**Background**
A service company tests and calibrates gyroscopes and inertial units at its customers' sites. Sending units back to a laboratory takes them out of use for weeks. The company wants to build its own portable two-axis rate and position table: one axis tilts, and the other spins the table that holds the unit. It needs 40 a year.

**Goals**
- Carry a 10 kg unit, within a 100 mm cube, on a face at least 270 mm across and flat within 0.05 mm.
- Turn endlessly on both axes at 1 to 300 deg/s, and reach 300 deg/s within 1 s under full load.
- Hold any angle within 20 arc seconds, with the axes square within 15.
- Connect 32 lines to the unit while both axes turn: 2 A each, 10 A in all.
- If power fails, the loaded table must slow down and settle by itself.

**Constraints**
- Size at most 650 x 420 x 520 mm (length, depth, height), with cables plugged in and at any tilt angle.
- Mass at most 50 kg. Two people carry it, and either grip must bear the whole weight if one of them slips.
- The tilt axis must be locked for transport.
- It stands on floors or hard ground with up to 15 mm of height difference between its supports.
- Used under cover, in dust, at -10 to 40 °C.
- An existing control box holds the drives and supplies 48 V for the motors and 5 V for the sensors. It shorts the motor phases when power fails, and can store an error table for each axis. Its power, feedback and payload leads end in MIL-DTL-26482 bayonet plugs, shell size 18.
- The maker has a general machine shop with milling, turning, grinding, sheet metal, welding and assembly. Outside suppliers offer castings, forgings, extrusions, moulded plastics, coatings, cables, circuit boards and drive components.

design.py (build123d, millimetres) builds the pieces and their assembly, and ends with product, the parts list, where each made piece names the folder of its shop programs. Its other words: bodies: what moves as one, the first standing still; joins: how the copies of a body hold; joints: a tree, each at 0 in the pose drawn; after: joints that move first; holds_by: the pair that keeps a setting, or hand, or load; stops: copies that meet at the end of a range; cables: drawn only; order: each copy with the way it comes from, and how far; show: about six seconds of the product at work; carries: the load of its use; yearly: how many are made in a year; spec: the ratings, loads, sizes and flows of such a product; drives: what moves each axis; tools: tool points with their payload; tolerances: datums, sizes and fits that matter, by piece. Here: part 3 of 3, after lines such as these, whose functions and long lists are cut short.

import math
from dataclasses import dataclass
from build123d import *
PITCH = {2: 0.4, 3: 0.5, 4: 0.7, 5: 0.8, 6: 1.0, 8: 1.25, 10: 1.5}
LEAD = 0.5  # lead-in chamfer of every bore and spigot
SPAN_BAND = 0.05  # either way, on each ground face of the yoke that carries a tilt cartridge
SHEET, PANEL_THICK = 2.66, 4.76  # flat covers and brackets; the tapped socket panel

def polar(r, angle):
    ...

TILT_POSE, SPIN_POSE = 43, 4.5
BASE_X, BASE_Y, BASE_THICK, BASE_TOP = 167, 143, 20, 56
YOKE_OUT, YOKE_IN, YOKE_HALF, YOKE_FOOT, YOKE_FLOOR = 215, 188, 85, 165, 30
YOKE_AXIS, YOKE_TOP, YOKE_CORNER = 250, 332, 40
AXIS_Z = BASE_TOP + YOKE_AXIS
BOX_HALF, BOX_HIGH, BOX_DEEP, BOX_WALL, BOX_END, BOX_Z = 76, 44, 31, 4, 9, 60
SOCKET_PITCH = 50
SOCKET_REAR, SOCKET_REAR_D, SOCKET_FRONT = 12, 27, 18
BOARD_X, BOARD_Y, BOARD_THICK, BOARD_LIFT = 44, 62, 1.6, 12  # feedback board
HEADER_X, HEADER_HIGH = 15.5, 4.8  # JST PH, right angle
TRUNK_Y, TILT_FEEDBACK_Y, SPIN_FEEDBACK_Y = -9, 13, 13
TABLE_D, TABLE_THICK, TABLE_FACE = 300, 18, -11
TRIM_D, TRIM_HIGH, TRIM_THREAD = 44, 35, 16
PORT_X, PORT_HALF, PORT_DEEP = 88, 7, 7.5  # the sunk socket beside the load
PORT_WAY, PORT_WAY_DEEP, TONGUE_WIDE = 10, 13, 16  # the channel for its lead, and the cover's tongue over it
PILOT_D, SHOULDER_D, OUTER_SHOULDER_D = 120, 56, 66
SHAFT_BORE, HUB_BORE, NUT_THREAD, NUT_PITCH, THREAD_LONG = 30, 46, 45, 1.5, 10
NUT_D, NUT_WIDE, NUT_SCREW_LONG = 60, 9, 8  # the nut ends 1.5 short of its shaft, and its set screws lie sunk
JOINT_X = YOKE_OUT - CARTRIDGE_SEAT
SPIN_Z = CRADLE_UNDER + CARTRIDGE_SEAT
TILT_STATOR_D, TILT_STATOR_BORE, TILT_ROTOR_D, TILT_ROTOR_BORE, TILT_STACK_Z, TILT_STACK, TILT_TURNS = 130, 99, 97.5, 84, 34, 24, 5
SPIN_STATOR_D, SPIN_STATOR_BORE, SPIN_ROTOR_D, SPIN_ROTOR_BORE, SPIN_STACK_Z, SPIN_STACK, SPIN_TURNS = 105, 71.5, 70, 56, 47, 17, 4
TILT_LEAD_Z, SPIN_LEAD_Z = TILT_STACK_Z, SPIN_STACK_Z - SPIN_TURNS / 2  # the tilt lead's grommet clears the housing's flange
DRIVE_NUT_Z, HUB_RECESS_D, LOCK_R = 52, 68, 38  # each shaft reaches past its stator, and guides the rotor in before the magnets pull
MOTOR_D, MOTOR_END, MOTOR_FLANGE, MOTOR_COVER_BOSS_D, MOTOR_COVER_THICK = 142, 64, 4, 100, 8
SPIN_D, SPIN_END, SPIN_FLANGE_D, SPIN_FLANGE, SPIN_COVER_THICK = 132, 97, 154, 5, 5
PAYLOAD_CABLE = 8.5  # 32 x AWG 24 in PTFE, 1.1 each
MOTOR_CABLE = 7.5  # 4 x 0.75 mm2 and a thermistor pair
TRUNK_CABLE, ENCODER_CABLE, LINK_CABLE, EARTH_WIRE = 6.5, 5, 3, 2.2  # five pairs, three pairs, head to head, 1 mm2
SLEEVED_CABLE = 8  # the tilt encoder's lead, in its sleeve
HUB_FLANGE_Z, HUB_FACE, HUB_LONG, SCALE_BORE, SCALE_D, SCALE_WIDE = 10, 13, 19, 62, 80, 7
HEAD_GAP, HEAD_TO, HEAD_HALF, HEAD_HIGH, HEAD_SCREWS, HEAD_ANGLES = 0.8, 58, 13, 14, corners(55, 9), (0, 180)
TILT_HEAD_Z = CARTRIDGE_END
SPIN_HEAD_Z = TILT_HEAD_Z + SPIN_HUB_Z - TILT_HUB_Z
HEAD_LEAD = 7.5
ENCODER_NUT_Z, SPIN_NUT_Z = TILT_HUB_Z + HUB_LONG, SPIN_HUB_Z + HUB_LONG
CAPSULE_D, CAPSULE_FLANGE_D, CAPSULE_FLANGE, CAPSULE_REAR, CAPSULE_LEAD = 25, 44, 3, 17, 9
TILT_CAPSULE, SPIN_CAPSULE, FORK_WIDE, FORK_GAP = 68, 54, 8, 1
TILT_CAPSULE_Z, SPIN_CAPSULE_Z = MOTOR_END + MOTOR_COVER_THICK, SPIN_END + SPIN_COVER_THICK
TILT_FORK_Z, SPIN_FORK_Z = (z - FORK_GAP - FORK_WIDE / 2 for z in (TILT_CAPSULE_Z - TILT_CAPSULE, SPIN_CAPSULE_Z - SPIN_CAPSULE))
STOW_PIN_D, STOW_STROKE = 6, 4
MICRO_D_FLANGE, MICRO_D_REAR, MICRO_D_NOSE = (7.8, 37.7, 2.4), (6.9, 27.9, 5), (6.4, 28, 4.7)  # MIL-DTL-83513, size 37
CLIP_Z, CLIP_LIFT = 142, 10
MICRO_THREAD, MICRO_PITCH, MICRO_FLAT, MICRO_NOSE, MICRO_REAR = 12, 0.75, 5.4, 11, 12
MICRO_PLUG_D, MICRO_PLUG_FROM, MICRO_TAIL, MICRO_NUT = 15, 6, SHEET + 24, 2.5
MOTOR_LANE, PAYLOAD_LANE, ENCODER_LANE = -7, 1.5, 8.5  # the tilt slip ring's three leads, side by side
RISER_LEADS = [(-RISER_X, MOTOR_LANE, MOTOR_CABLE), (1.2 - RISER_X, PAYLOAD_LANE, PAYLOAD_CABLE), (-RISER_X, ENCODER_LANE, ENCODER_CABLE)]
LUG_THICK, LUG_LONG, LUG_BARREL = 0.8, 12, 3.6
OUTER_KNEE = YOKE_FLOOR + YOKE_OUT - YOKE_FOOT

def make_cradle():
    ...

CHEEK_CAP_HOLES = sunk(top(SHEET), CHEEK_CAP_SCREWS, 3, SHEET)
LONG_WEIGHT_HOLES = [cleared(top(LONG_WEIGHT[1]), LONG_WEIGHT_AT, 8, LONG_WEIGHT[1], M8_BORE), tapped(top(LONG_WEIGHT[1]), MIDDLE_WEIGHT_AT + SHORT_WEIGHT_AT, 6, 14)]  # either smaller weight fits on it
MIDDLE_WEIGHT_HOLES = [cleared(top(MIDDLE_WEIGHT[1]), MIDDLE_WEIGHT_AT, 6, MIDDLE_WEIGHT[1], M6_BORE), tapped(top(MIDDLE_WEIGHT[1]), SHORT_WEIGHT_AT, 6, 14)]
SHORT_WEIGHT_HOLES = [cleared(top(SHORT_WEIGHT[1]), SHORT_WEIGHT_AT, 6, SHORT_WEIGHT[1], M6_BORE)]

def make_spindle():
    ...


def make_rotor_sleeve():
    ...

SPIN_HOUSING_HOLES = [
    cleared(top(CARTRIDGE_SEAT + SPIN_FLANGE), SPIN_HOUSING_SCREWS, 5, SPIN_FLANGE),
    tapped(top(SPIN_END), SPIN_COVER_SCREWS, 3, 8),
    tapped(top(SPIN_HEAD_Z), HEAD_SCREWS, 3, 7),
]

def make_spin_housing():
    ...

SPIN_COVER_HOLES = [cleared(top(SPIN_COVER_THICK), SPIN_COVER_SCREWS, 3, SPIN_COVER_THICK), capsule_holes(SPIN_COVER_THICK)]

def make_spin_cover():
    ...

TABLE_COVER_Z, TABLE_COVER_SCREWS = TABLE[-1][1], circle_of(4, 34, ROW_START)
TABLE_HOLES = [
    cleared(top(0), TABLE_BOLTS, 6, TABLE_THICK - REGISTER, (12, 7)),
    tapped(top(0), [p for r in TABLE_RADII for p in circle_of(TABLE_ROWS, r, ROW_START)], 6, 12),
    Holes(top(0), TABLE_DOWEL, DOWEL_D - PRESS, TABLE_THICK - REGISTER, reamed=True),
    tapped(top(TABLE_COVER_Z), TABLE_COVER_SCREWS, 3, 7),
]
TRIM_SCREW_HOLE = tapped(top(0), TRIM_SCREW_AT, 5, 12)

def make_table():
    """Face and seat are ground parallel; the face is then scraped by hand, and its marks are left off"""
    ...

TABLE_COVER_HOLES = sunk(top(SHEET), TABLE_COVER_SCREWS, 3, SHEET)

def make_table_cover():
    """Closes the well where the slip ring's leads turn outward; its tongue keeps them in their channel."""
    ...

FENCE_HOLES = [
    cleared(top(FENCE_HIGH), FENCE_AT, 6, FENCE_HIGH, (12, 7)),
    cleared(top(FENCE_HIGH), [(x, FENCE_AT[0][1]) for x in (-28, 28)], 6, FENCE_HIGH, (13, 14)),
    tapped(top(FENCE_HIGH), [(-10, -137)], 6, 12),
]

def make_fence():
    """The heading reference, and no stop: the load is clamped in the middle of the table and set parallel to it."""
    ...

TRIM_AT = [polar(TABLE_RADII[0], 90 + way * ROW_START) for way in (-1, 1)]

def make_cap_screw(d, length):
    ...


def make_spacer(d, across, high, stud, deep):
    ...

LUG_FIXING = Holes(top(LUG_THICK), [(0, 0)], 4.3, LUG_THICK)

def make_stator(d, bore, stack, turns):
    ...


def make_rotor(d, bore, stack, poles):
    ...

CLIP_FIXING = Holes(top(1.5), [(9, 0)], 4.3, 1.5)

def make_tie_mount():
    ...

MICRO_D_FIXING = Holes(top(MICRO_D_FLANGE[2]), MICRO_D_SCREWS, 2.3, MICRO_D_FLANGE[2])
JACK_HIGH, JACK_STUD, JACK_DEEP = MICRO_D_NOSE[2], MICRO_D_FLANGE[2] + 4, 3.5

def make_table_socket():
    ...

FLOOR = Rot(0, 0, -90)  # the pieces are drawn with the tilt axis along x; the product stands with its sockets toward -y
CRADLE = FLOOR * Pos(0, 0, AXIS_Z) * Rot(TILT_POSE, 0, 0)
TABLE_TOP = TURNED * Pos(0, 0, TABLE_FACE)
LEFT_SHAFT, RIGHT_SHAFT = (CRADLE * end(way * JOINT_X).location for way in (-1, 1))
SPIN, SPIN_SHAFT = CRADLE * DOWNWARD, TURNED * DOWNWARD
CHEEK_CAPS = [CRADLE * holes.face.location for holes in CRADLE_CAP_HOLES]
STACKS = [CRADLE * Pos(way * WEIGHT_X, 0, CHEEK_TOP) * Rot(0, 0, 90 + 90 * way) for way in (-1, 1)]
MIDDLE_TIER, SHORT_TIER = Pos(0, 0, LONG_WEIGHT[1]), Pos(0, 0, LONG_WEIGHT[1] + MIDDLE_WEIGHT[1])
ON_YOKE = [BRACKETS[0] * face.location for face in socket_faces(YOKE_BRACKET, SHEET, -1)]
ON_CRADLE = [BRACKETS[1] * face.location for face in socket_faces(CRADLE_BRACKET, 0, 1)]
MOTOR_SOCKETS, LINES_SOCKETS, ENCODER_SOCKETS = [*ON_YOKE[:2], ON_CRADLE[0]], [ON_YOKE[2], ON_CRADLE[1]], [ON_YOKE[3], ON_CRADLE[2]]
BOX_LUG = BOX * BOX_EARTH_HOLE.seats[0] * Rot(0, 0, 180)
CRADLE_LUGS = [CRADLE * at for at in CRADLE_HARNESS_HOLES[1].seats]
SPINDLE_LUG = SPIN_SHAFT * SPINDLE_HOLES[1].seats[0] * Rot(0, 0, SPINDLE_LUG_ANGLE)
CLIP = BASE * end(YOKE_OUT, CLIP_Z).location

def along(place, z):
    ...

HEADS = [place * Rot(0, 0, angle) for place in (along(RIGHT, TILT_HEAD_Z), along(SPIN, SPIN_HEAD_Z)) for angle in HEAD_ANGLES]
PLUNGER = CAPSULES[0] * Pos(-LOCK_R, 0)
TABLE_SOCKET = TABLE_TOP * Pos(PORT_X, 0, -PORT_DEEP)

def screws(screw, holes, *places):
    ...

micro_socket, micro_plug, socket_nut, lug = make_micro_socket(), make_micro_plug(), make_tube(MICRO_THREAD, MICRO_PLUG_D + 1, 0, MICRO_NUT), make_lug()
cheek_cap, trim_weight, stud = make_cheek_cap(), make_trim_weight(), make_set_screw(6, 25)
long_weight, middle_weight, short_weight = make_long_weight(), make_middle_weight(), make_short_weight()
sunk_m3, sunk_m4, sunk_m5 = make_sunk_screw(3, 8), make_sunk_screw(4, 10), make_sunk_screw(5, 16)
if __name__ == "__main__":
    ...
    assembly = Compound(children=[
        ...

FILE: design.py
        *[place * micro_plug for place in MOTOR_SOCKETS],  # Motor plug
        *[place * micro_plug for place in LINES_SOCKETS],  # Lines plug
        *[place * micro_plug for place in ENCODER_SOCKETS],  # Encoder plug
        *[place * lug for place in (BOX_LUG, *CRADLE_LUGS, SPINDLE_LUG)],  # Earth lug
        *screws(make_cap_screw(4, 12), LUG_FIXING, BOX_LUG),  # Box earth screw
        *screws(make_cap_screw(4, 8), LUG_FIXING, *CRADLE_LUGS, SPINDLE_LUG),  # Earth screw
        CLIP * make_tie_mount(),  # Cable tie-1
        *screws(make_cap_screw(4, 8), CLIP_FIXING, CLIP),  # Cable tie screw
        CRADLE * make_cradle(),  # Cradle-1
        *[place * cheek_cap for place in CHEEK_CAPS],  # Cheek cap
        *screws(sunk_m3, CHEEK_CAP_HOLES, *CHEEK_CAPS),  # Cheek cap screw
        *[place * long_weight for place in STACKS],  # Long weight
        *screws(make_cap_screw(8, 55), LONG_WEIGHT_HOLES[0], *STACKS),  # Long weight screw
        *[place * MIDDLE_TIER * middle_weight for place in STACKS],  # Middle weight
        *screws(make_cap_screw(6, 30), MIDDLE_WEIGHT_HOLES[0], *[place * MIDDLE_TIER for place in STACKS]),  # Weight screw
        *[place * SHORT_TIER * short_weight for place in STACKS],  # Short weight
        *screws(make_cap_screw(6, 30), SHORT_WEIGHT_HOLES[0], *[place * SHORT_TIER for place in STACKS]),  # Weight screw
        SPIN_SHAFT * make_spindle(),  # Spindle-1
        SPIN_SHAFT * make_rotor_sleeve(),  # Rotor sleeve-1
        along(SPIN_SHAFT, SPIN_STACK_Z) * make_rotor(SPIN_ROTOR_D, SPIN_ROTOR_BORE, SPIN_STACK, 20),  # Spin rotor-1
        SPIN * make_spin_housing(),  # Spin housing-1
        *screws(make_cap_screw(5, 16), SPIN_HOUSING_HOLES[0], SPIN),  # Spin housing screw
        along(SPIN, SPIN_STACK_Z) * make_stator(SPIN_STATOR_D, SPIN_STATOR_BORE, SPIN_STACK, SPIN_TURNS),  # Spin stator-1
        along(SPIN, SPIN_END) * make_spin_cover(),  # Spin cover-1
        *screws(make_cap_screw(3, 10), SPIN_COVER_HOLES[0], along(SPIN, SPIN_END)),  # End cover screw
        TABLE_SOCKET * make_table_socket(),  # Table socket-1
        *screws(make_spacer(2, 3.2, JACK_HIGH, JACK_STUD, JACK_DEEP), MICRO_D_FIXING, TABLE_SOCKET),  # Jack post
        TABLE_TOP * make_table(),  # Table-1
        *screws(make_cap_screw(6, 16), TABLE_HOLES[0], TABLE_TOP),  # Table screw
        along(TABLE_TOP, TABLE_COVER_Z) * make_table_cover(),  # Table cover-1
        *screws(sunk_m3, TABLE_COVER_HOLES, along(TABLE_TOP, TABLE_COVER_Z)),  # Table cover screw
        TABLE_TOP * make_fence(),  # Fence-1
        *screws(make_cap_screw(6, 25), FENCE_HOLES[0], TABLE_TOP),  # Fence screw
        *[TABLE_TOP * Pos(x, y, 15) * stud for x, y in TRIM_AT],  # Trim stud
        *[TABLE_TOP * Pos(x, y) * trim_weight for x, y in TRIM_AT],  # Trim weight
        *screws(make_cap_screw(5, 10), TRIM_SCREW_HOLE, TABLE_TOP),  # Trim screw
    ])


# ---------------------------------------------------------------- cables


def route(body, place, points, radius):
    """Points and directions along straight runs, joined by bends of that radius."""
    points = [Vector(p) for p in points]
    ways = [(b - a).normalized() for a, b in zip(points, points[1:])]
    marks = [(points[0], ways[0])]
    for corner, before, after in zip(points[1:], ways, ways[1:]):
        half = math.radians(before.get_angle(after)) / 2
        middle = corner + (after - before).normalized() * radius * (1 / math.cos(half) - 1)
        marks += [(corner - before * radius * math.tan(half), before), (middle, (before + after).normalized()), (corner + after * radius * math.tan(half), after)]
    marks.append((points[-1], ways[-1]))
    frame = Plane(place)
    return [[body, [round(v, 2) for v in frame.from_local_coords(p)], [round(v, 4) for v in frame.from_local_coords(way) - frame.origin]] for p, way in marks]


def cable(d, finish, body, place, points):
    return {"d": d, "finish": finish, "through": route(body, place, points, 3.05 * d)}


def within(frame, place, x=0, y=0, z=0):
    """A point of one place, as another frame sees it."""
    return Plane(frame).to_local_coords((place * Pos(x, y, z)).position)


LOW, HIGH = BASE_TOP + PAYLOAD_CABLE / 2 + 0.25, BASE_TOP + BOARD_LIFT + BOARD_THICK + HEADER_HIGH / 2  # under the board, and level with its plugs
PIN_X, PLUG_X, LANE = BASE_X + BOX_DEEP + PANEL_THICK - SOCKET_REAR, HEADER_X + 9, PAYLOAD_CABLE
HOOD_X, TILT_MOTOR_X = -JOINT_X - TILT_CAPSULE_Z - CAPSULE_LEAD, -JOINT_X - TILT_LEAD_Z
FORK_X, HEAD_X = -JOINT_X - TILT_FORK_Z + FORK_WIDE / 2, JOINT_X + TILT_HEAD_Z + HEAD_LEAD
SPIN_HOOD_Z, SPIN_MOTOR_Z, SPIN_READ_Z = SPIN_Z - SPIN_CAPSULE_Z - CAPSULE_LEAD, SPIN_Z - SPIN_LEAD_Z, SPIN_Z - SPIN_HEAD_Z - HEAD_LEAD
FORK_TOP, PORT_RUN = SPIN_Z - SPIN_FORK_Z + FORK_WIDE / 2 - TABLE_FACE, PAYLOAD_CABLE / 2 + LEAD - PORT_WAY_DEEP
BLACK_JACKET, GREY_JACKET, EARTH_JACKET = "black rubber", "grey plastic", "green plastic"


def from_socket(y, lane, bend_x=YOKE_FOOT):
    return [(PIN_X, y, LOW), (bend_x, y, LOW), (bend_x - 65, lane, LOW)]


def to_shelf(socket, lane, bend_x, z=LOW):
    """Out of the channel, up beside the yoke's slope and into the back of a socket."""
    back = within(FLOOR, socket, z=-MICRO_REAR)
    return [(bend_x, lane, z), (back.X, back.Y, z + bend_x - back.X), back]

def from_shelf(socket, x, y, rise, r):
    """From a plug's tail up to a round body on the tilt axis."""
    tail = within(FLOOR, socket, z=MICRO_TAIL)
    return [tail, tail + (0, 0, 11), (x, y, tail.Z + rise), (x, y, AXIS_Z - math.sqrt(r**2 - y**2))]


def down_the_cheek(socket, x):
    tail = within(CRADLE, socket, z=MICRO_TAIL)
    return [(FORK_X, tail.Y, 3), (x, tail.Y, 3), (x, tail.Y, tail.Z), tail]


def to_spin_unit(socket, z, r):
    back = within(CRADLE, socket, z=-MICRO_REAR)
    return [back, back + (11, 0, 0), (back.X + 26 + (back.Z - z) / 6, 0, z), (-r, 0, z)]


def head_link(body, place):
    """Half round the scale, from one head to the other."""
    r = (SCALE_D / 2 + HEAD_TO) / 2
    return cable(LINK_CABLE, BLACK_JACKET, body, along(place, HEAD_LEAD), [(r, HEAD_HALF, 0), *[(*polar(r + 3, angle), 0) for angle in range(30, 180, 30)], (-r, HEAD_HALF, 0)])


def earth_wire(body, frame, lug, reach, *points):
    """Out of a lug's barrel, and on through points of the frame."""
    return cable(EARTH_WIRE, EARTH_JACKET, body, frame, [*[within(frame, lug, x, 0, LUG_BARREL / 2) for x in (LUG_LONG, LUG_LONG + reach)], *points])


MOTOR_EARTH, TABLE_EARTH = (within(CRADLE, socket, y=y, z=-MICRO_REAR) for socket, y in zip(ON_CRADLE, (5, -5.5)))
SPINDLE_WIRE = within(TABLE_TOP, SPINDLE_LUG, LUG_LONG + 10)

# Rails, all from the control box:
#   48 V drive bus, 14 A peak; three phases and a thermistor pair to each motor, and earth, through the power socket (11 contacts of 13 A)
#   5 V, 0.7 A, through the feedback socket to the feedback board, which fuses it for each pair of read heads
# Stop button: both drives brake to a standstill, then the safety relay cuts the 48 V. Its break contacts short each motor's phases, as they
#   do when the power fails, so a trimmed cradle is slowed and settles upright. A hot thermistor stops the drives in the same way
# Tilt motor, 4 A rated and 9 A peak: drive 1, power socket, cable 1, yoke bracket, cable 7
# Spin motor, 2 A rated and 4.5 A peak: drive 2, power socket, cable 2, yoke bracket, cable 8, tilt slip ring, cable 11, cradle bracket, cable 14
# Tilt encoder, BiSS-C: input 1, feedback socket, cable 4, board, cable 5, first head, cable 18, second head
# Spin encoder, BiSS-C: input 2, feedback socket, cable 4, board, cable 6, yoke bracket, cable 10, tilt slip ring, cable 13, cradle bracket,
#   cable 16, first head, cable 19, second head
# Payload, 32 lines of 2 A each and 10 A in all: payload socket, cable 3, yoke bracket, cable 9, tilt slip ring, cable 12, cradle bracket,
#   cable 15, spin slip ring, cable 17, table socket
# Earth: power socket, cable 20, lug on box and base plate; on in the motor cables, to the stators and by cable 21 to a lug on the cradle;
#   from the cradle's second lug by cable 22 into the spin slip ring's lead, and by cable 23 to the spindle, on which the table is bolted.
#   The lugs' seats and all bolted faces are masked when the pieces are coated
# Tilt slip ring, in this order: 9 for the phases, 3 earth, 2 thermistor, 2 earthed guards, 6 encoder, its screen, 32 payload, their screen
# Spin slip ring: 32 payload, their screen, 3 earth
# Screens run on through the plugs' shells, and through the board, which earths them at its spacers
# Cables 7 to 19 are the units' own sleeved leads and come with their plugs on, so nothing is spliced; single cores aren't drawn
CABLES = [
    cable(MOTOR_CABLE, BLACK_JACKET, "frame", FLOOR, [*from_socket(4 - SOCKET_PITCH, 0, YOKE_FOOT + 4), *to_shelf(ON_YOKE[0], 0, -170)]),
    cable(MOTOR_CABLE, BLACK_JACKET, "frame", FLOOR, [*from_socket(-4 - SOCKET_PITCH, -LANE), *to_shelf(ON_YOKE[1], -LANE, -190)]),
    cable(PAYLOAD_CABLE, GREY_JACKET, "frame", FLOOR, [*from_socket(SOCKET_PITCH, LANE), *to_shelf(ON_YOKE[2], LANE, -190)]),
    cable(TRUNK_CABLE, BLACK_JACKET, "frame", FLOOR, [(PIN_X, TRUNK_Y, LOW), (YOKE_FOOT + 12, TRUNK_Y, LOW), (145, TRUNK_Y, HIGH), (PLUG_X, TRUNK_Y, HIGH)]),
    cable(SLEEVED_CABLE, BLACK_JACKET, "frame", FLOOR, [
        (HEAD_X, 0, AXIS_Z - HEAD_TO), (HEAD_X, 0, AXIS_Z - 78), (YOKE_OUT + CLIP_LIFT, 0, BASE_TOP + CLIP_Z + 10), (YOKE_OUT + CLIP_LIFT, 0, BASE_TOP + CLIP_Z - 12),
        (YOKE_OUT + 7, 0, BASE_TOP + OUTER_KNEE - 3), (YOKE_FOOT + 24, 0, BASE_TOP + 43), (YOKE_FOOT + 5, 0, HIGH), (145, 0, HIGH), (110, TILT_FEEDBACK_Y - 1, HIGH), (PLUG_X, TILT_FEEDBACK_Y - 1, HIGH),
    ]),
    cable(ENCODER_CABLE, BLACK_JACKET, "frame", FLOOR, [(-PLUG_X, SPIN_FEEDBACK_Y, HIGH), *to_shelf(ON_YOKE[3], SPIN_FEEDBACK_Y, -190, HIGH)]),
    cable(MOTOR_CABLE, BLACK_JACKET, "frame", FLOOR, from_shelf(ON_YOKE[0], TILT_MOTOR_X, 0, 33, TILT_STATOR_D / 2)),
    cable(MOTOR_CABLE, BLACK_JACKET, "frame", FLOOR, from_shelf(ON_YOKE[1], HOOD_X, MOTOR_LANE, 46, CAPSULE_D / 2)),
    cable(PAYLOAD_CABLE, GREY_JACKET, "frame", FLOOR, from_shelf(ON_YOKE[2], HOOD_X, PAYLOAD_LANE, 46, CAPSULE_D / 2)),
    cable(ENCODER_CABLE, BLACK_JACKET, "frame", FLOOR, from_shelf(ON_YOKE[3], HOOD_X, ENCODER_LANE, 46, CAPSULE_D / 2)),
    *[cable(d, jacket, "cradle", CRADLE, down_the_cheek(socket, x)) for socket, (x, _, d), jacket in zip(ON_CRADLE, RISER_LEADS, (BLACK_JACKET, GREY_JACKET, BLACK_JACKET))],
    cable(MOTOR_CABLE, BLACK_JACKET, "cradle", CRADLE, to_spin_unit(ON_CRADLE[0], SPIN_MOTOR_Z, SPIN_STATOR_D / 2)),
    cable(PAYLOAD_CABLE, GREY_JACKET, "cradle", CRADLE, to_spin_unit(ON_CRADLE[1], SPIN_HOOD_Z, CAPSULE_D / 2)),
    cable(ENCODER_CABLE, BLACK_JACKET, "cradle", CRADLE, to_spin_unit(ON_CRADLE[2], SPIN_READ_Z, HEAD_TO)),
    cable(PAYLOAD_CABLE, GREY_JACKET, "table", TABLE_TOP, [(-4, 0, FORK_TOP), (-4, 0, PORT_RUN), (PORT_X - MICRO_D_FLANGE[0] / 2, 0, PORT_RUN)]),
    head_link("frame", HEADS[0]),
    head_link("cradle", HEADS[2]),
    earth_wire("frame", FLOOR, BOX_LUG, 8, (PIN_X, -7 - SOCKET_PITCH, BOX_Z - 8)),
    earth_wire("cradle", CRADLE, CRADLE_LUGS[1], 8, MOTOR_EARTH + (15, 0, 0), MOTOR_EARTH),
    earth_wire("cradle", CRADLE, CRADLE_LUGS[0], 8, TABLE_EARTH + (8, 14, 0), TABLE_EARTH + (8, 0, 0), TABLE_EARTH),
    earth_wire("table", TABLE_TOP, SPINDLE_LUG, 10, (SPINDLE_WIRE.X, SPINDLE_WIRE.Y, FORK_TOP)),
]

# ---------------------------------------------------------------- product


def copies(name, *numbers):
    """One number n: copies 1 to n; two: from the first to the second."""
    first, last = numbers if len(numbers) == 2 else (1, *numbers)
    return [f"{name}-{k}" for k in range(first, last + 1)]


def made(name, material, finish, **more):
    return {name: {"folder": name.lower().replace(" ", "_"), "material": material, "finish": finish, **more}}


def bought(name, sold_as, finish, material, grams, **more):
    return {name: {"bought": sold_as, "finish": finish, "material": material, "grams": grams, **more}}


def standard(sold_as, *names, finish="stainless steel"):
    return {name: {"bought": sold_as, "finish": finish} for name in names}


def thread(male, d, pitch, start, stop):
    return {"male": male, "d": d, "pitch": pitch, "from": [0, 0, start], "to": [0, 0, stop]}


def nut_thread(male, z):
    return [thread(male, NUT_THREAD, NUT_PITCH, z, z + (THREAD_LONG if male else NUT_WIDE))]


def micro_pair(use, contacts):
    """Socket and plug; no two uses are keyed alike."""
    socket = bought(f"{use} socket", f"keyed circular socket M12x0.75, rear mount, screened, {contacts}", "chrome", "brass C360", 10, threads=[thread(True, MICRO_THREAD, MICRO_PITCH, 0, MICRO_NOSE)])
    plug = bought(f"{use} plug", f"keyed circular plug M12x0.75, screened, {contacts}", "chrome", "brass C360", 12, threads=[thread(False, MICRO_THREAD, MICRO_PITCH, MICRO_PLUG_FROM, MICRO_NOSE)])
    return {**socket, **plug}


def put(way, travel, *steps):
    """Each step is a copy, or a list of copies that go in side by side."""
    return [{"put": [step] if isinstance(step, str) else step, "from": [round(v, 5) for v in way], "travel": travel} for step in steps]


def facing(place, way=(0, 0, 1)):
    frame = Plane(place)
    return tuple(frame.from_local_coords(way) - frame.origin)


UP, DOWN = (0, 0, 1), (0, 0, -1)
TO_RIGHT, TO_LEFT, FRONT, BACK = (facing(FLOOR, way) for way in ((1, 0, 0), (-1, 0, 0), (0, -1, 0), (0, 1, 0)))
ABOVE, BELOW = facing(CRADLE), facing(SPIN)
ALUMINIUM, SHEET_ALLOY, SILVER, GREY = "aluminium 6061-T6", "aluminium 5052-H32", "aluminium", "#a9a9a9 paint"
PAIRED = "sealed angular contact ball bearing 71910 AC 2RZ P4, 50x72x12, 25 degrees, paired DB with 420 N preload"
FLOATING = "sealed deep groove ball bearing 61910-2RZ P5, 50x72x12"
TILT_MOTOR = "frameless torque motor 130x34, 48 V, 10 N m rated at 4 A, 22 N m peak, with thermistor"
SPIN_MOTOR = "frameless torque motor 105x25, 48 V, 3.2 N m rated at 2 A, 7 N m peak, with thermistor"
TILT_SLIP_RING, SPIN_SLIP_RING = (f"capsule slip ring, {rings} gold rings of 2 A, screened leads, side exit at the stator" for rings in (56, 36))
STOW_PLUNGER = "index plunger M10x1, hardened pin 6, with rest position"
ENCODER = "absolute optical ring encoder, 23 bit, two chained read heads, BiSS-C, 5 V"
OLIVE, BLACK = "#24381f paint", "blackened steel"
CONTACTS = {"Motor": "6 contacts of 10 A", "Lines": "39 contacts of 3 A", "Encoder": "8 contacts of 3 A"}

PIECES = {
    **made("Base plate", ALUMINIUM, SILVER),
    **made("Foot pad", "stainless steel 303", "stainless steel"),
    **made("Yoke", "aluminium A356", "#9c0c18 paint"),
    **made("Floor cover", SHEET_ALLOY, SILVER),
    **made("Connector box", ALUMINIUM, SILVER),
    **made("Socket panel", SHEET_ALLOY, SILVER),
    **made("Feedback board", "FR4", "green plastic"),
    **made("Cradle", ALUMINIUM, GREY),
    **made("Cheek cap", SHEET_ALLOY, SILVER),
    **made("Long weight", "mild steel S235", GREY),
    **made("Middle weight", "mild steel S235", GREY),
    **made("Short weight", "mild steel S235", GREY),
    **made("Cartridge", "steel C45", BLACK),
    **made("Spin cartridge", "steel C45", BLACK),
    **made("Inner spacer", "steel C45", BLACK),
    **made("Outer spacer", "steel C45", BLACK),
    **made("Clamp ring", "steel C45", BLACK),
    **made("Lock ring", "steel C45", BLACK),
    **made("Lock nut", "steel C45", BLACK, threads=nut_thread(False, 0)),
    **made("Drive trunnion", "alloy steel 42CrMo4", BLACK, threads=nut_thread(True, DRIVE_NUT_Z + LEAD)),
    **made("Encoder trunnion", "alloy steel 42CrMo4", BLACK, threads=nut_thread(True, ENCODER_NUT_Z + LEAD)),
    **made("Spindle", "alloy steel 42CrMo4", BLACK, threads=nut_thread(True, SPIN_NUT_Z + LEAD)),
    **made("Rotor hub", "aluminium 7075-T6", SILVER),
    **made("Rotor sleeve", "aluminium 7075-T6", SILVER),
    **made("Encoder hub", "stainless steel 303", "stainless steel"),
    **made("Motor housing", ALUMINIUM, SILVER),
    **made("Motor cover", ALUMINIUM, SILVER),
    **made("Spin housing", ALUMINIUM, SILVER),
    **made("Spin cover", ALUMINIUM, SILVER),
    **made("Hood", ALUMINIUM, SILVER),
    **made("Encoder housing", ALUMINIUM, SILVER),
    **made("Encoder cover", SHEET_ALLOY, SILVER),
    **made("Shaft cap", "stainless steel 303", "stainless steel"),
    **made("Table", "aluminium 7075-T6", SILVER),
    **made("Table cover", SHEET_ALLOY, SILVER),
    **made("Fence", ALUMINIUM, SILVER),
    **made("Trim weight", ALUMINIUM, SILVER),
    **made("Yoke bracket", SHEET_ALLOY, SILVER),
    **made("Cradle bracket", SHEET_ALLOY, SILVER),
    **bought("Handle", "aluminium bridge handle, holes 90 apart, for a pull of 1000 N", "#1c1c1c paint", ALUMINIUM, 74),
    **bought("Level", "circular spirit level 18, flanged", "chrome", "brass C360", 12),
    **bought("Board spacer", "hexagon spacer M3x12, male-female", "brass", "brass C360", 2, threads=[thread(True, 3, 0.5, 0, -6), thread(False, 3, 0.5, BOARD_LIFT, BOARD_LIFT - 6.5)]),
    **bought("Trunk connector", "JST PH header S11B-PH-K with plug PHR-11, 2 A", "white plastic", "PA6", 1),
    **bought("Encoder connector", "JST PH header S7B-PH-K with plug PHR-7, 2 A", "white plastic", "PA6", 1),
    **bought("Power socket", "circular socket MS3122E18-11P, crimp contacts, 13 A", OLIVE, ALUMINIUM, 25),
    **bought("Feedback socket", "circular socket MS3122E18-32P, crimp contacts, 7.5 A", OLIVE, ALUMINIUM, 25),
    **bought("Payload socket", "circular socket MS3122E18-32SW, crimp contacts, keyed apart, 7.5 A", OLIVE, ALUMINIUM, 25),
    **bought("Power plug", "bayonet plug MS3116F18-11S with cable clamp, 13 A", "#3c5a36 paint", ALUMINIUM, 55),
    **bought("Feedback plug", "bayonet plug MS3116F18-32S with cable clamp, 7.5 A", "#3c5a36 paint", ALUMINIUM, 55),
    **bought("Cable bush", "cable clamp bushing MS3420-10", "#e0603a plastic", "silicone", 2),
    **bought("Power boot", "flexible strain relief boot 13", "black rubber", "rubber", 6),
    **bought("Feedback boot", "flexible strain relief boot 13", "black rubber", "rubber", 5),
    **bought("Paired bearing outer ring", PAIRED, "steel", "bearing steel 100Cr6", 70),
    **bought("Paired bearing inner ring", PAIRED, "steel", "bearing steel 100Cr6", 62),
    **bought("Floating bearing outer ring", FLOATING, "steel", "bearing steel 100Cr6", 70),
    **bought("Floating bearing inner ring", FLOATING, "steel", "bearing steel 100Cr6", 62),
    **bought("Wave spring", "bearing preload wave spring for a 72 bore, 4.4 free, 130 N at 3 high", "steel", "spring steel", 4, flexible=True),
    **bought("Key", "parallel key DIN 6885 A 6x6x14", "steel", "steel C45", 4),
    **bought("Tilt stator", TILT_MOTOR, "copper", "electrical steel M270-35A", 1100),
    **bought("Tilt rotor", TILT_MOTOR, "steel", "steel C45", 330),
    **bought("Spin stator", SPIN_MOTOR, "copper", "electrical steel M270-35A", 640),
    **bought("Spin rotor", SPIN_MOTOR, "steel", "steel C45", 170),
    **bought("Encoder ring", ENCODER, "stainless steel", "stainless steel 303", 105),
    **bought("Read head", ENCODER, "black plastic", ALUMINIUM, 18),
    **bought("Tilt slip ring stator", TILT_SLIP_RING, "black plastic", "PC", 75),
    **bought("Tilt slip ring rotor", TILT_SLIP_RING, "brass", "PC", 35),
    **bought("Spin slip ring stator", SPIN_SLIP_RING, "black plastic", "PC", 55),
    **bought("Spin slip ring rotor", SPIN_SLIP_RING, "brass", "PC", 28),
    **bought("Stow plunger body", STOW_PLUNGER, "stainless steel", "stainless steel 303", 14, threads=[thread(True, 10, 1, 0, -MOTOR_COVER_THICK)]),
    **bought("Stow plunger pin", STOW_PLUNGER, "black plastic", "stainless steel 420", 10),
    **bought("Grommet", "slit push-in cable grommet for a 16 hole and a 7.5 cable", "black rubber", "rubber", 1),
    **bought("Tilt lead grommet", "slit block grommet 12 x 19 for an 8 cable", "black rubber", "rubber", 2),
    **bought("Spin lead grommet", "slit block grommet 12 x 22.5 for a 5 cable", "black rubber", "rubber", 2),
    **bought("Riser grommet", "slit oval grommet 16 x 24 for three cables", "black rubber", "rubber", 1.5),
    **{name: piece for use, contacts in CONTACTS.items() for name, piece in micro_pair(use, contacts).items()},
    **bought("Socket nut", "knurled panel nut M12x0.75", "chrome", "brass C360", 2, threads=[thread(False, MICRO_THREAD, MICRO_PITCH, 0, MICRO_NUT)]),
    **bought("Earth lug", "ring terminal DIN 46234 4-1, tinned", "zinc steel", "copper", 0.7),
    **bought("Cable tie", "screw-mount cable tie with stand-off", "white plastic", "PA6", 1),
    **bought("Table socket", "Micro-D socket MIL-DTL-83513, 37 contacts of 3 A, potted, side exit", "chrome", ALUMINIUM, 6),
    **bought("Jack post", "Micro-D jack post M2", "stainless steel", "stainless steel 303", 0.4, threads=[thread(True, 2, PITCH[2], 0, -JACK_STUD), thread(False, 2, PITCH[2], JACK_HIGH, JACK_HIGH - JACK_DEEP)]),
    **standard("ROD M10x85", "Foot stud"),
    **standard("ISO4032 M10", "Foot nut"),
    **standard("ISO4035 M10", "Jam nut"),
    **standard("ISO7089 M10", "Foot washer"),
    **standard("ISO2338 8x24", "Yoke dowel"),
    **standard("ISO2338 5x12", "Dowel"),
    **standard("ISO2338 3x12", "Drive pin"),
    **standard("ISO4026 M3x8", "Nut set screw"),
    **standard("ISO4026 M6x25", "Trim stud"),
    **standard("ISO7380 M3x6", "Board screw"),
    **standard("ISO7380 M3x8", "Socket screw"),
    **standard("ISO7380 M3x10", "Panel screw"),
    **standard("ISO10642 M3x8", "Floor cover screw", "Encoder cover screw", "Shaft cap screw", "Cheek cap screw", "Table cover screw"),
    **standard("ISO10642 M4x10", "Clamp ring screw"),
    **standard("ISO10642 M4x12", "Lock ring screw"),
    **standard("ISO10642 M5x16", "Cartridge screw"),
    **standard("ISO4762 M3x8", "Slip ring screw"),
    **standard("ISO4762 M3x10", "End cover screw", "Encoder ring screw"),
    **standard("ISO4762 M3x16", "Read head screw"),
    **standard("ISO4762 M3x25", "Hood screw"),
    **standard("ISO4762 M4x8", "Cable tie screw", "Earth screw"),
    **standard("ISO4762 M4x10", "Bracket screw"),
    **standard("ISO4762 M4x12", "Motor housing screw", "Box earth screw"),
    **standard("ISO4762 M4x35", "Encoder housing screw"),
    **standard("ISO4762 M5x10", "Trim screw"),
    **standard("ISO4762 M5x12", "Box screw"),
    **standard("ISO4762 M5x16", "Spin housing screw"),
    **standard("ISO4762 M6x16", "Trunnion screw", "Table screw"),
    **standard("ISO4762 M6x20", "Handle screw", finish=BLACK),
    **standard("ISO4762 M6x25", "Fence screw"),
    **standard("ISO4762 M6x30", "Weight screw", finish=BLACK),
    **standard("ISO4762 M8x30", "Yoke bolt", finish=BLACK),
    **standard("ISO4762 M8x55", "Long weight screw", finish=BLACK),
}

YOKE_SOCKETS, YOKE_PLUGS = ([*copies(f"Motor {half}", 2), f"Lines {half}-1", f"Encoder {half}-1"] for half in ("socket", "plug"))
CRADLE_SOCKETS, CRADLE_PLUGS = ([f"Motor {half}-3", f"Lines {half}-2", f"Encoder {half}-2"] for half in ("socket", "plug"))
CRADLE_BODY = [
    "Cradle-1", *copies("Cheek cap", 2), *copies("Cheek cap screw", 4), *copies("Long weight", 2), *copies("Middle weight", 2), *copies("Short weight", 2),
    *copies("Long weight screw", 4), *copies("Weight screw", 8), "Drive trunnion-1", "Encoder trunnion-1", *copies("Trunnion screw", 12), *copies("Dowel", 2),
    *copies("Paired bearing inner ring", 2), "Floating bearing inner ring-1", *copies("Lock nut", 2), *copies("Nut set screw", 4), "Key-1", "Key-3", "Drive pin-1", "Rotor hub-1", "Tilt rotor-1",
    "Lock ring-1", *copies("Lock ring screw", 4), "Tilt slip ring rotor-1", "Encoder hub-1", "Encoder ring-1", *copies("Encoder ring screw", 6),
    "Shaft cap-1", *copies("Shaft cap screw", 3), "Spin cartridge-1", *copies("Cartridge screw", 13, 18), *copies("Paired bearing outer ring", 3, 4), "Outer spacer-1",
    "Clamp ring-2", *copies("Clamp ring screw", 7, 12), "Spin housing-1", *copies("Spin housing screw", 6), "Spin stator-1", "Spin cover-1",
    *copies("End cover screw", 7, 12), "Spin slip ring stator-1", *copies("Slip ring screw", 4, 6), "Hood-2", *copies("Hood screw", 4, 6),
    *copies("Read head", 3, 4), *copies("Read head screw", 5, 8), "Grommet-2", "Spin lead grommet-1", "Riser grommet-1", "Cradle bracket-1", *copies("Bracket screw", 3, 4),
    *CRADLE_SOCKETS, *copies("Socket nut", 5, 7), *CRADLE_PLUGS, *copies("Earth lug", 2, 3), *copies("Earth screw", 2),
]
TABLE_BODY = [
    "Table-1", "Spindle-1", *copies("Table screw", 8), "Dowel-3", "Table cover-1", *copies("Table cover screw", 4), "Table socket-1", *copies("Jack post", 2),
    "Fence-1", *copies("Fence screw", 2), *copies("Trim stud", 2), *copies("Trim weight", 2), *copies("Paired bearing inner ring", 3, 4), "Lock nut-3", *copies("Nut set screw", 5, 6), "Key-2",
    "Drive pin-2", "Rotor sleeve-1", "Spin rotor-1", "Encoder hub-2", "Encoder ring-2", *copies("Encoder ring screw", 7, 12), "Spin slip ring rotor-1",
    "Inner spacer-1", "Key-4", "Earth lug-4", "Earth screw-3", "Trim screw-1",
]


def paired_bearing(k):
    return [f"Paired bearing outer ring-{k}", f"Paired bearing inner ring-{k}"]


def keyed(key, shaft):
    """A key is dropped in from the side, once the bearings are on."""
    return {"put": [key], "path": [[round(4 * v, 3) for v in facing(shaft, (1, 0, 0))], [round(80 * v, 3) for v in facing(shaft)]]}


SPIN_UNIT = [  # each stator goes on before its rotor, which then slides in on the shaft
    {"put": ["Cradle-1"]},
    *put(BELOW, 60, "Spin cartridge-1", copies("Cartridge screw", 13, 18)),
    {"group": "spindle", "steps": [{"put": ["Spindle-1"]}, *put(facing(SPIN_SHAFT, (-1, 0, 0)), 30, "Drive pin-2"), *put(ABOVE, 20, "Earth lug-4", "Earth screw-3")]},
    *put(ABOVE, 200, "@spindle"),
    *put(BELOW, 110, paired_bearing(3), ["Inner spacer-1", "Outer spacer-1"], paired_bearing(4)),
    keyed("Key-2", SPIN_SHAFT),
    *put(BELOW, 90, "Clamp ring-2", copies("Clamp ring screw", 7, 12)),
    {"group": "spin stator", "steps": [{"put": ["Spin housing-1"]}, *put(BELOW, 70, "Spin stator-1"), *put(TO_LEFT, 15, "Grommet-2")]},
    {"group": "spin rotor", "steps": [{"put": ["Rotor sleeve-1"]}, *put(BELOW, 30, "Spin rotor-1")]},
    {"group": "spin scale", "steps": [{"put": ["Encoder hub-2"]}, *put(BELOW, 20, "Encoder ring-2", copies("Encoder ring screw", 7, 12))]},
    *put(BELOW, 100, "@spin stator", copies("Spin housing screw", 6), "@spin rotor"),
    keyed("Key-4", SPIN_SHAFT),
    *put(BELOW, 100, "@spin scale", "Lock nut-3", copies("Nut set screw", 5, 6), copies("Read head", 3, 4), copies("Read head screw", 5, 8), "Spin lead grommet-1"),
    *put(BELOW, 100, "Spin cover-1", copies("End cover screw", 7, 12), ["Spin slip ring stator-1", "Spin slip ring rotor-1"], copies("Slip ring screw", 4, 6), "Hood-2", copies("Hood screw", 4, 6)),
    *put(BELOW, 30, copies("Earth lug", 2, 3), copies("Earth screw", 2), "Cradle bracket-1", copies("Bracket screw", 3, 4)),
    *put(TO_RIGHT, 15, CRADLE_SOCKETS),
    *put(TO_LEFT, 20, copies("Socket nut", 5, 7), "Dowel-1"),
    *put(TO_RIGHT, 20, "Dowel-2"),
]

ORDER = [
    {"put": ["Base plate-1"]},
    *[{"group": f"foot {k}", "steps": [{"put": [f"Foot pad-{k}"]}, *put(UP, 90, f"Foot stud-{k}", f"Jam nut-{k}", f"Foot nut-{k}")]} for k in range(1, 5)],
    *put(DOWN, 80, *[f"@foot {k}" for k in range(1, 5)]),
    *put(UP, 50, copies("Foot washer", 4), copies("Foot nut", 5, 8), copies("Yoke dowel", 2), copies("Board spacer", 4)),
    *put(FRONT, 50, "Handle-1", copies("Handle screw", 2)),
    *put(BACK, 50, "Handle-2", copies("Handle screw", 3, 4)),
    {"group": "board", "steps": [{"put": ["Feedback board-1"]}, *put(UP, 10, ["Trunk connector-1", *copies("Encoder connector", 2)])]},
    *put(UP, 60, "@board", copies("Board screw", 4), "Yoke-1", copies("Yoke bolt", 7), "Level-1", "Floor cover-1", copies("Floor cover screw", 4)),
    *put(TO_RIGHT, 60, "Connector box-1", copies("Box screw", 2), "Earth lug-1", "Box earth screw-1", "Socket panel-1", copies("Panel screw", 4), ["Power socket-1", "Feedback socket-1", "Payload socket-1"], copies("Socket screw", 12)),
    {"group": "cradle", "steps": SPIN_UNIT},
    *put(UP, 300, "@cradle"),  # it lies on blocks until both trunnions are in their bearings; the blocks are left out
    {"group": "drive trunnion", "steps": [{"put": ["Drive trunnion-1"]}, *put(ABOVE, 40, "Drive pin-1")]},
    *put(TO_LEFT, 100, "@drive trunnion", copies("Trunnion screw", 6), "Cartridge-1", copies("Cartridge screw", 6), paired_bearing(1), paired_bearing(2)),
    *put(TO_RIGHT, 100, "Encoder trunnion-1", copies("Trunnion screw", 7, 12), "Cartridge-2", copies("Cartridge screw", 7, 12), "Wave spring-1", ["Floating bearing outer ring-1", "Floating bearing inner ring-1"]),
    keyed("Key-1", LEFT_SHAFT),
    keyed("Key-3", RIGHT_SHAFT),
    {"group": "tilt stator", "steps": [{"put": ["Motor housing-1"]}, *put(TO_LEFT, 50, "Tilt stator-1"), *put(DOWN, 15, "Grommet-1")]},
    {"group": "tilt rotor", "steps": [{"put": ["Rotor hub-1"]}, *put(TO_LEFT, 40, "Tilt rotor-1", "Lock ring-1", copies("Lock ring screw", 4))]},
    *put(TO_LEFT, 100, "Clamp ring-1", copies("Clamp ring screw", 6), "@tilt stator", copies("Motor housing screw", 4), "@tilt rotor", "Lock nut-1", copies("Nut set screw", 2)),
    *put(TO_LEFT, 100, "Motor cover-1", copies("End cover screw", 6), ["Stow plunger body-1", "Stow plunger pin-1"]),
    *put(TO_LEFT, 100, ["Tilt slip ring stator-1", "Tilt slip ring rotor-1"], copies("Slip ring screw", 3), "Hood-1", copies("Hood screw", 3), "Yoke bracket-1", copies("Bracket screw", 2)),
    *put(DOWN, 20, YOKE_SOCKETS),
    *put(UP, 15, copies("Socket nut", 4), YOKE_PLUGS),
    *put(BELOW, 15, "Riser grommet-1"),
    *put(TO_LEFT, 15, CRADLE_PLUGS),
    {"group": "tilt scale", "steps": [{"put": ["Encoder hub-1"]}, *put(TO_RIGHT, 20, "Encoder ring-1", copies("Encoder ring screw", 6))]},
    *put(TO_RIGHT, 60, "@tilt scale", "Lock nut-2", copies("Nut set screw", 3, 4), "Encoder housing-1", copies("Encoder housing screw", 4)),
    *put(TO_RIGHT, 60, copies("Read head", 2), copies("Read head screw", 4), "Tilt lead grommet-1"),
    *put(TO_RIGHT, 30, "Shaft cap-1", copies("Shaft cap screw", 3), "Encoder cover-1", copies("Encoder cover screw", 6), "Cable tie-1", "Cable tie screw-1"),
    *put(TO_RIGHT, 20, "Cheek cap-1", copies("Cheek cap screw", 2)),
    *put(TO_LEFT, 20, "Cheek cap-2", copies("Cheek cap screw", 3, 4)),
    {"group": "table", "steps": [{"put": ["Table-1"]}, *put(BELOW, 20, "Dowel-3")]},
    *put(ABOVE, 120, "@table", copies("Table screw", 8), "Table socket-1", copies("Jack post", 2), "Table cover-1", copies("Table cover screw", 4), "Fence-1", copies("Fence screw", 2), copies("Trim stud", 2), copies("Trim weight", 2), "Trim screw-1"),
    *put(ABOVE, 80, copies("Long weight", 2), copies("Long weight screw", 4), copies("Middle weight", 2), copies("Weight screw", 4), copies("Short weight", 2), copies("Weight screw", 5, 8)),
    {"group": "power tail", "steps": [{"put": ["Power plug-1"]}, *put(TO_RIGHT, 20, "Cable bush-1", "Power boot-1")]},
    {"group": "feedback tail", "steps": [{"put": ["Feedback plug-1"]}, *put(TO_RIGHT, 20, "Cable bush-2", "Feedback boot-1")]},
    *put(TO_RIGHT, 40, "@power tail", "@feedback tail"),
]

LOAD_CUBE = 100
LOAD_Y = math.floor(TRIM_AT[0][1] - TRIM_D / 2) - LOAD_CUBE / 2  # beside the trim weights it asks 0.6 N m of the spin drive; 10 kg may lie 30 off the axis at most
LOAD_AT = tuple((TABLE_TOP * Pos(0, LOAD_Y, LOAD_CUBE / 2)).position)  # the middle of the rated cube

product = {
    "name": "Portable two-axis rate and position table",
    "yearly": 40,
    "pieces": PIECES,
    "bodies": {"frame": ["Base plate-1", "Yoke-1"], "cradle": CRADLE_BODY, "table": TABLE_BODY, "stow pin": ["Stow plunger pin-1"]},
    "joins": [  # screws on cradle and table also take a medium thread locker, which isn't listed
        ["Tilt stator-1", "Motor housing-1", "glue"], ["Spin stator-1", "Spin housing-1", "glue"], ["Tilt rotor-1", "Rotor hub-1", "glue"], ["Spin rotor-1", "Rotor sleeve-1", "glue"], ["Level-1", "Yoke-1", "glue"],
        *[[name, "Base plate-1", "press"] for name in copies("Yoke dowel", 2)],
        *[[name, "Cradle-1", "press"] for name in copies("Dowel", 2)],
        ["Dowel-3", "Table-1", "press"], ["Drive pin-1", "Drive trunnion-1", "press"], ["Drive pin-2", "Spindle-1", "press"],
        *[[name, "Feedback board-1", "solder"] for name in ("Trunk connector-1", *copies("Encoder connector", 2))],  # only the headers are soldered: their plugs pull out
        ["Grommet-1", "Motor housing-1", "press"], ["Grommet-2", "Spin housing-1", "press"], ["Riser grommet-1", "Cradle-1", "press"],
        ["Power plug-1", "Power socket-1", "press"], ["Feedback plug-1", "Feedback socket-1", "press"],  # pushed on, then locked by a bayonet ring
        ["Cable bush-1", "Power plug-1", "press"], ["Cable bush-2", "Feedback plug-1", "press"],  # squeezed by the plug's cable clamp
        ["Power boot-1", "Cable bush-1", "press"], ["Feedback boot-1", "Cable bush-2", "press"],  # held by the same clamp
    ],
    "joints": [
        {"name": "tilt", "type": "hinge", "on": "frame", "moves": "cradle", "at": [0, 0, AXIS_Z], "axis": TO_RIGHT},
        {"name": "spin", "type": "hinge", "on": "cradle", "moves": "table", "at": [0, 0, AXIS_Z], "axis": ABOVE},
        {"name": "stow", "type": "slide", "on": "frame", "moves": "stow pin", "at": tuple(PLUNGER.position), "axis": TO_RIGHT, "range": [0, STOW_STROKE], "after": {"tilt": -TILT_POSE}, "holds_by": ["Stow plunger pin-1", "Stow plunger body-1"]},  # it enters at every quarter turn from level; only level is named
    ],
    "stops": [{"joint": "stow", "at": at, "between": ["Stow plunger pin-1", "Stow plunger body-1"]} for at in (0, STOW_STROKE)],
    "drives": [
        {"joint": "tilt", "by": ["Tilt stator-1", "Tilt rotor-1"], "rated": 10, "peak": 22, "speed": 300, "brake": False},
        {"joint": "spin", "by": ["Spin stator-1", "Spin rotor-1"], "rated": 3.2, "peak": 7, "speed": 300, "brake": False},
    ],
    "tools": [{"on": "Table-1", "at": LOAD_AT, "payload_kg": 10}],
    "carries": [{"on": ["Table-1"], "newtons": 100}],
    "tolerances": {  # the span that sets the floating side: its wave spring, and the gaps round the encoder's hub and nut
        "Yoke": {"features": [{"at": [way * YOKE_OUT, 0, YOKE_AXIS + PILOT_D / 2], "place": SPAN_BAND} for way in (-1, 1)]},
    },
    "cables": CABLES,
    "order": ORDER,
    "show": [
        {"move": {"tilt": -TILT_POSE}, "seconds": 0.7},
        {"move": {"spin": 360}, "seconds": 1.9},
        {"move": {"tilt": 90 - TILT_POSE, "spin": 180}, "seconds": 1.1},
        {"move": {"tilt": 360, "spin": 720}, "seconds": 2.8},
    ],
    "spec": {
        "grams": 46000,
        "volts": 48,
        "loads": [{"on": name, "newtons": 980, "way": UP} for name in copies("Handle", 2)],  # each bears twice the 50 kg allowed, as a slip loads it suddenly
    },
}
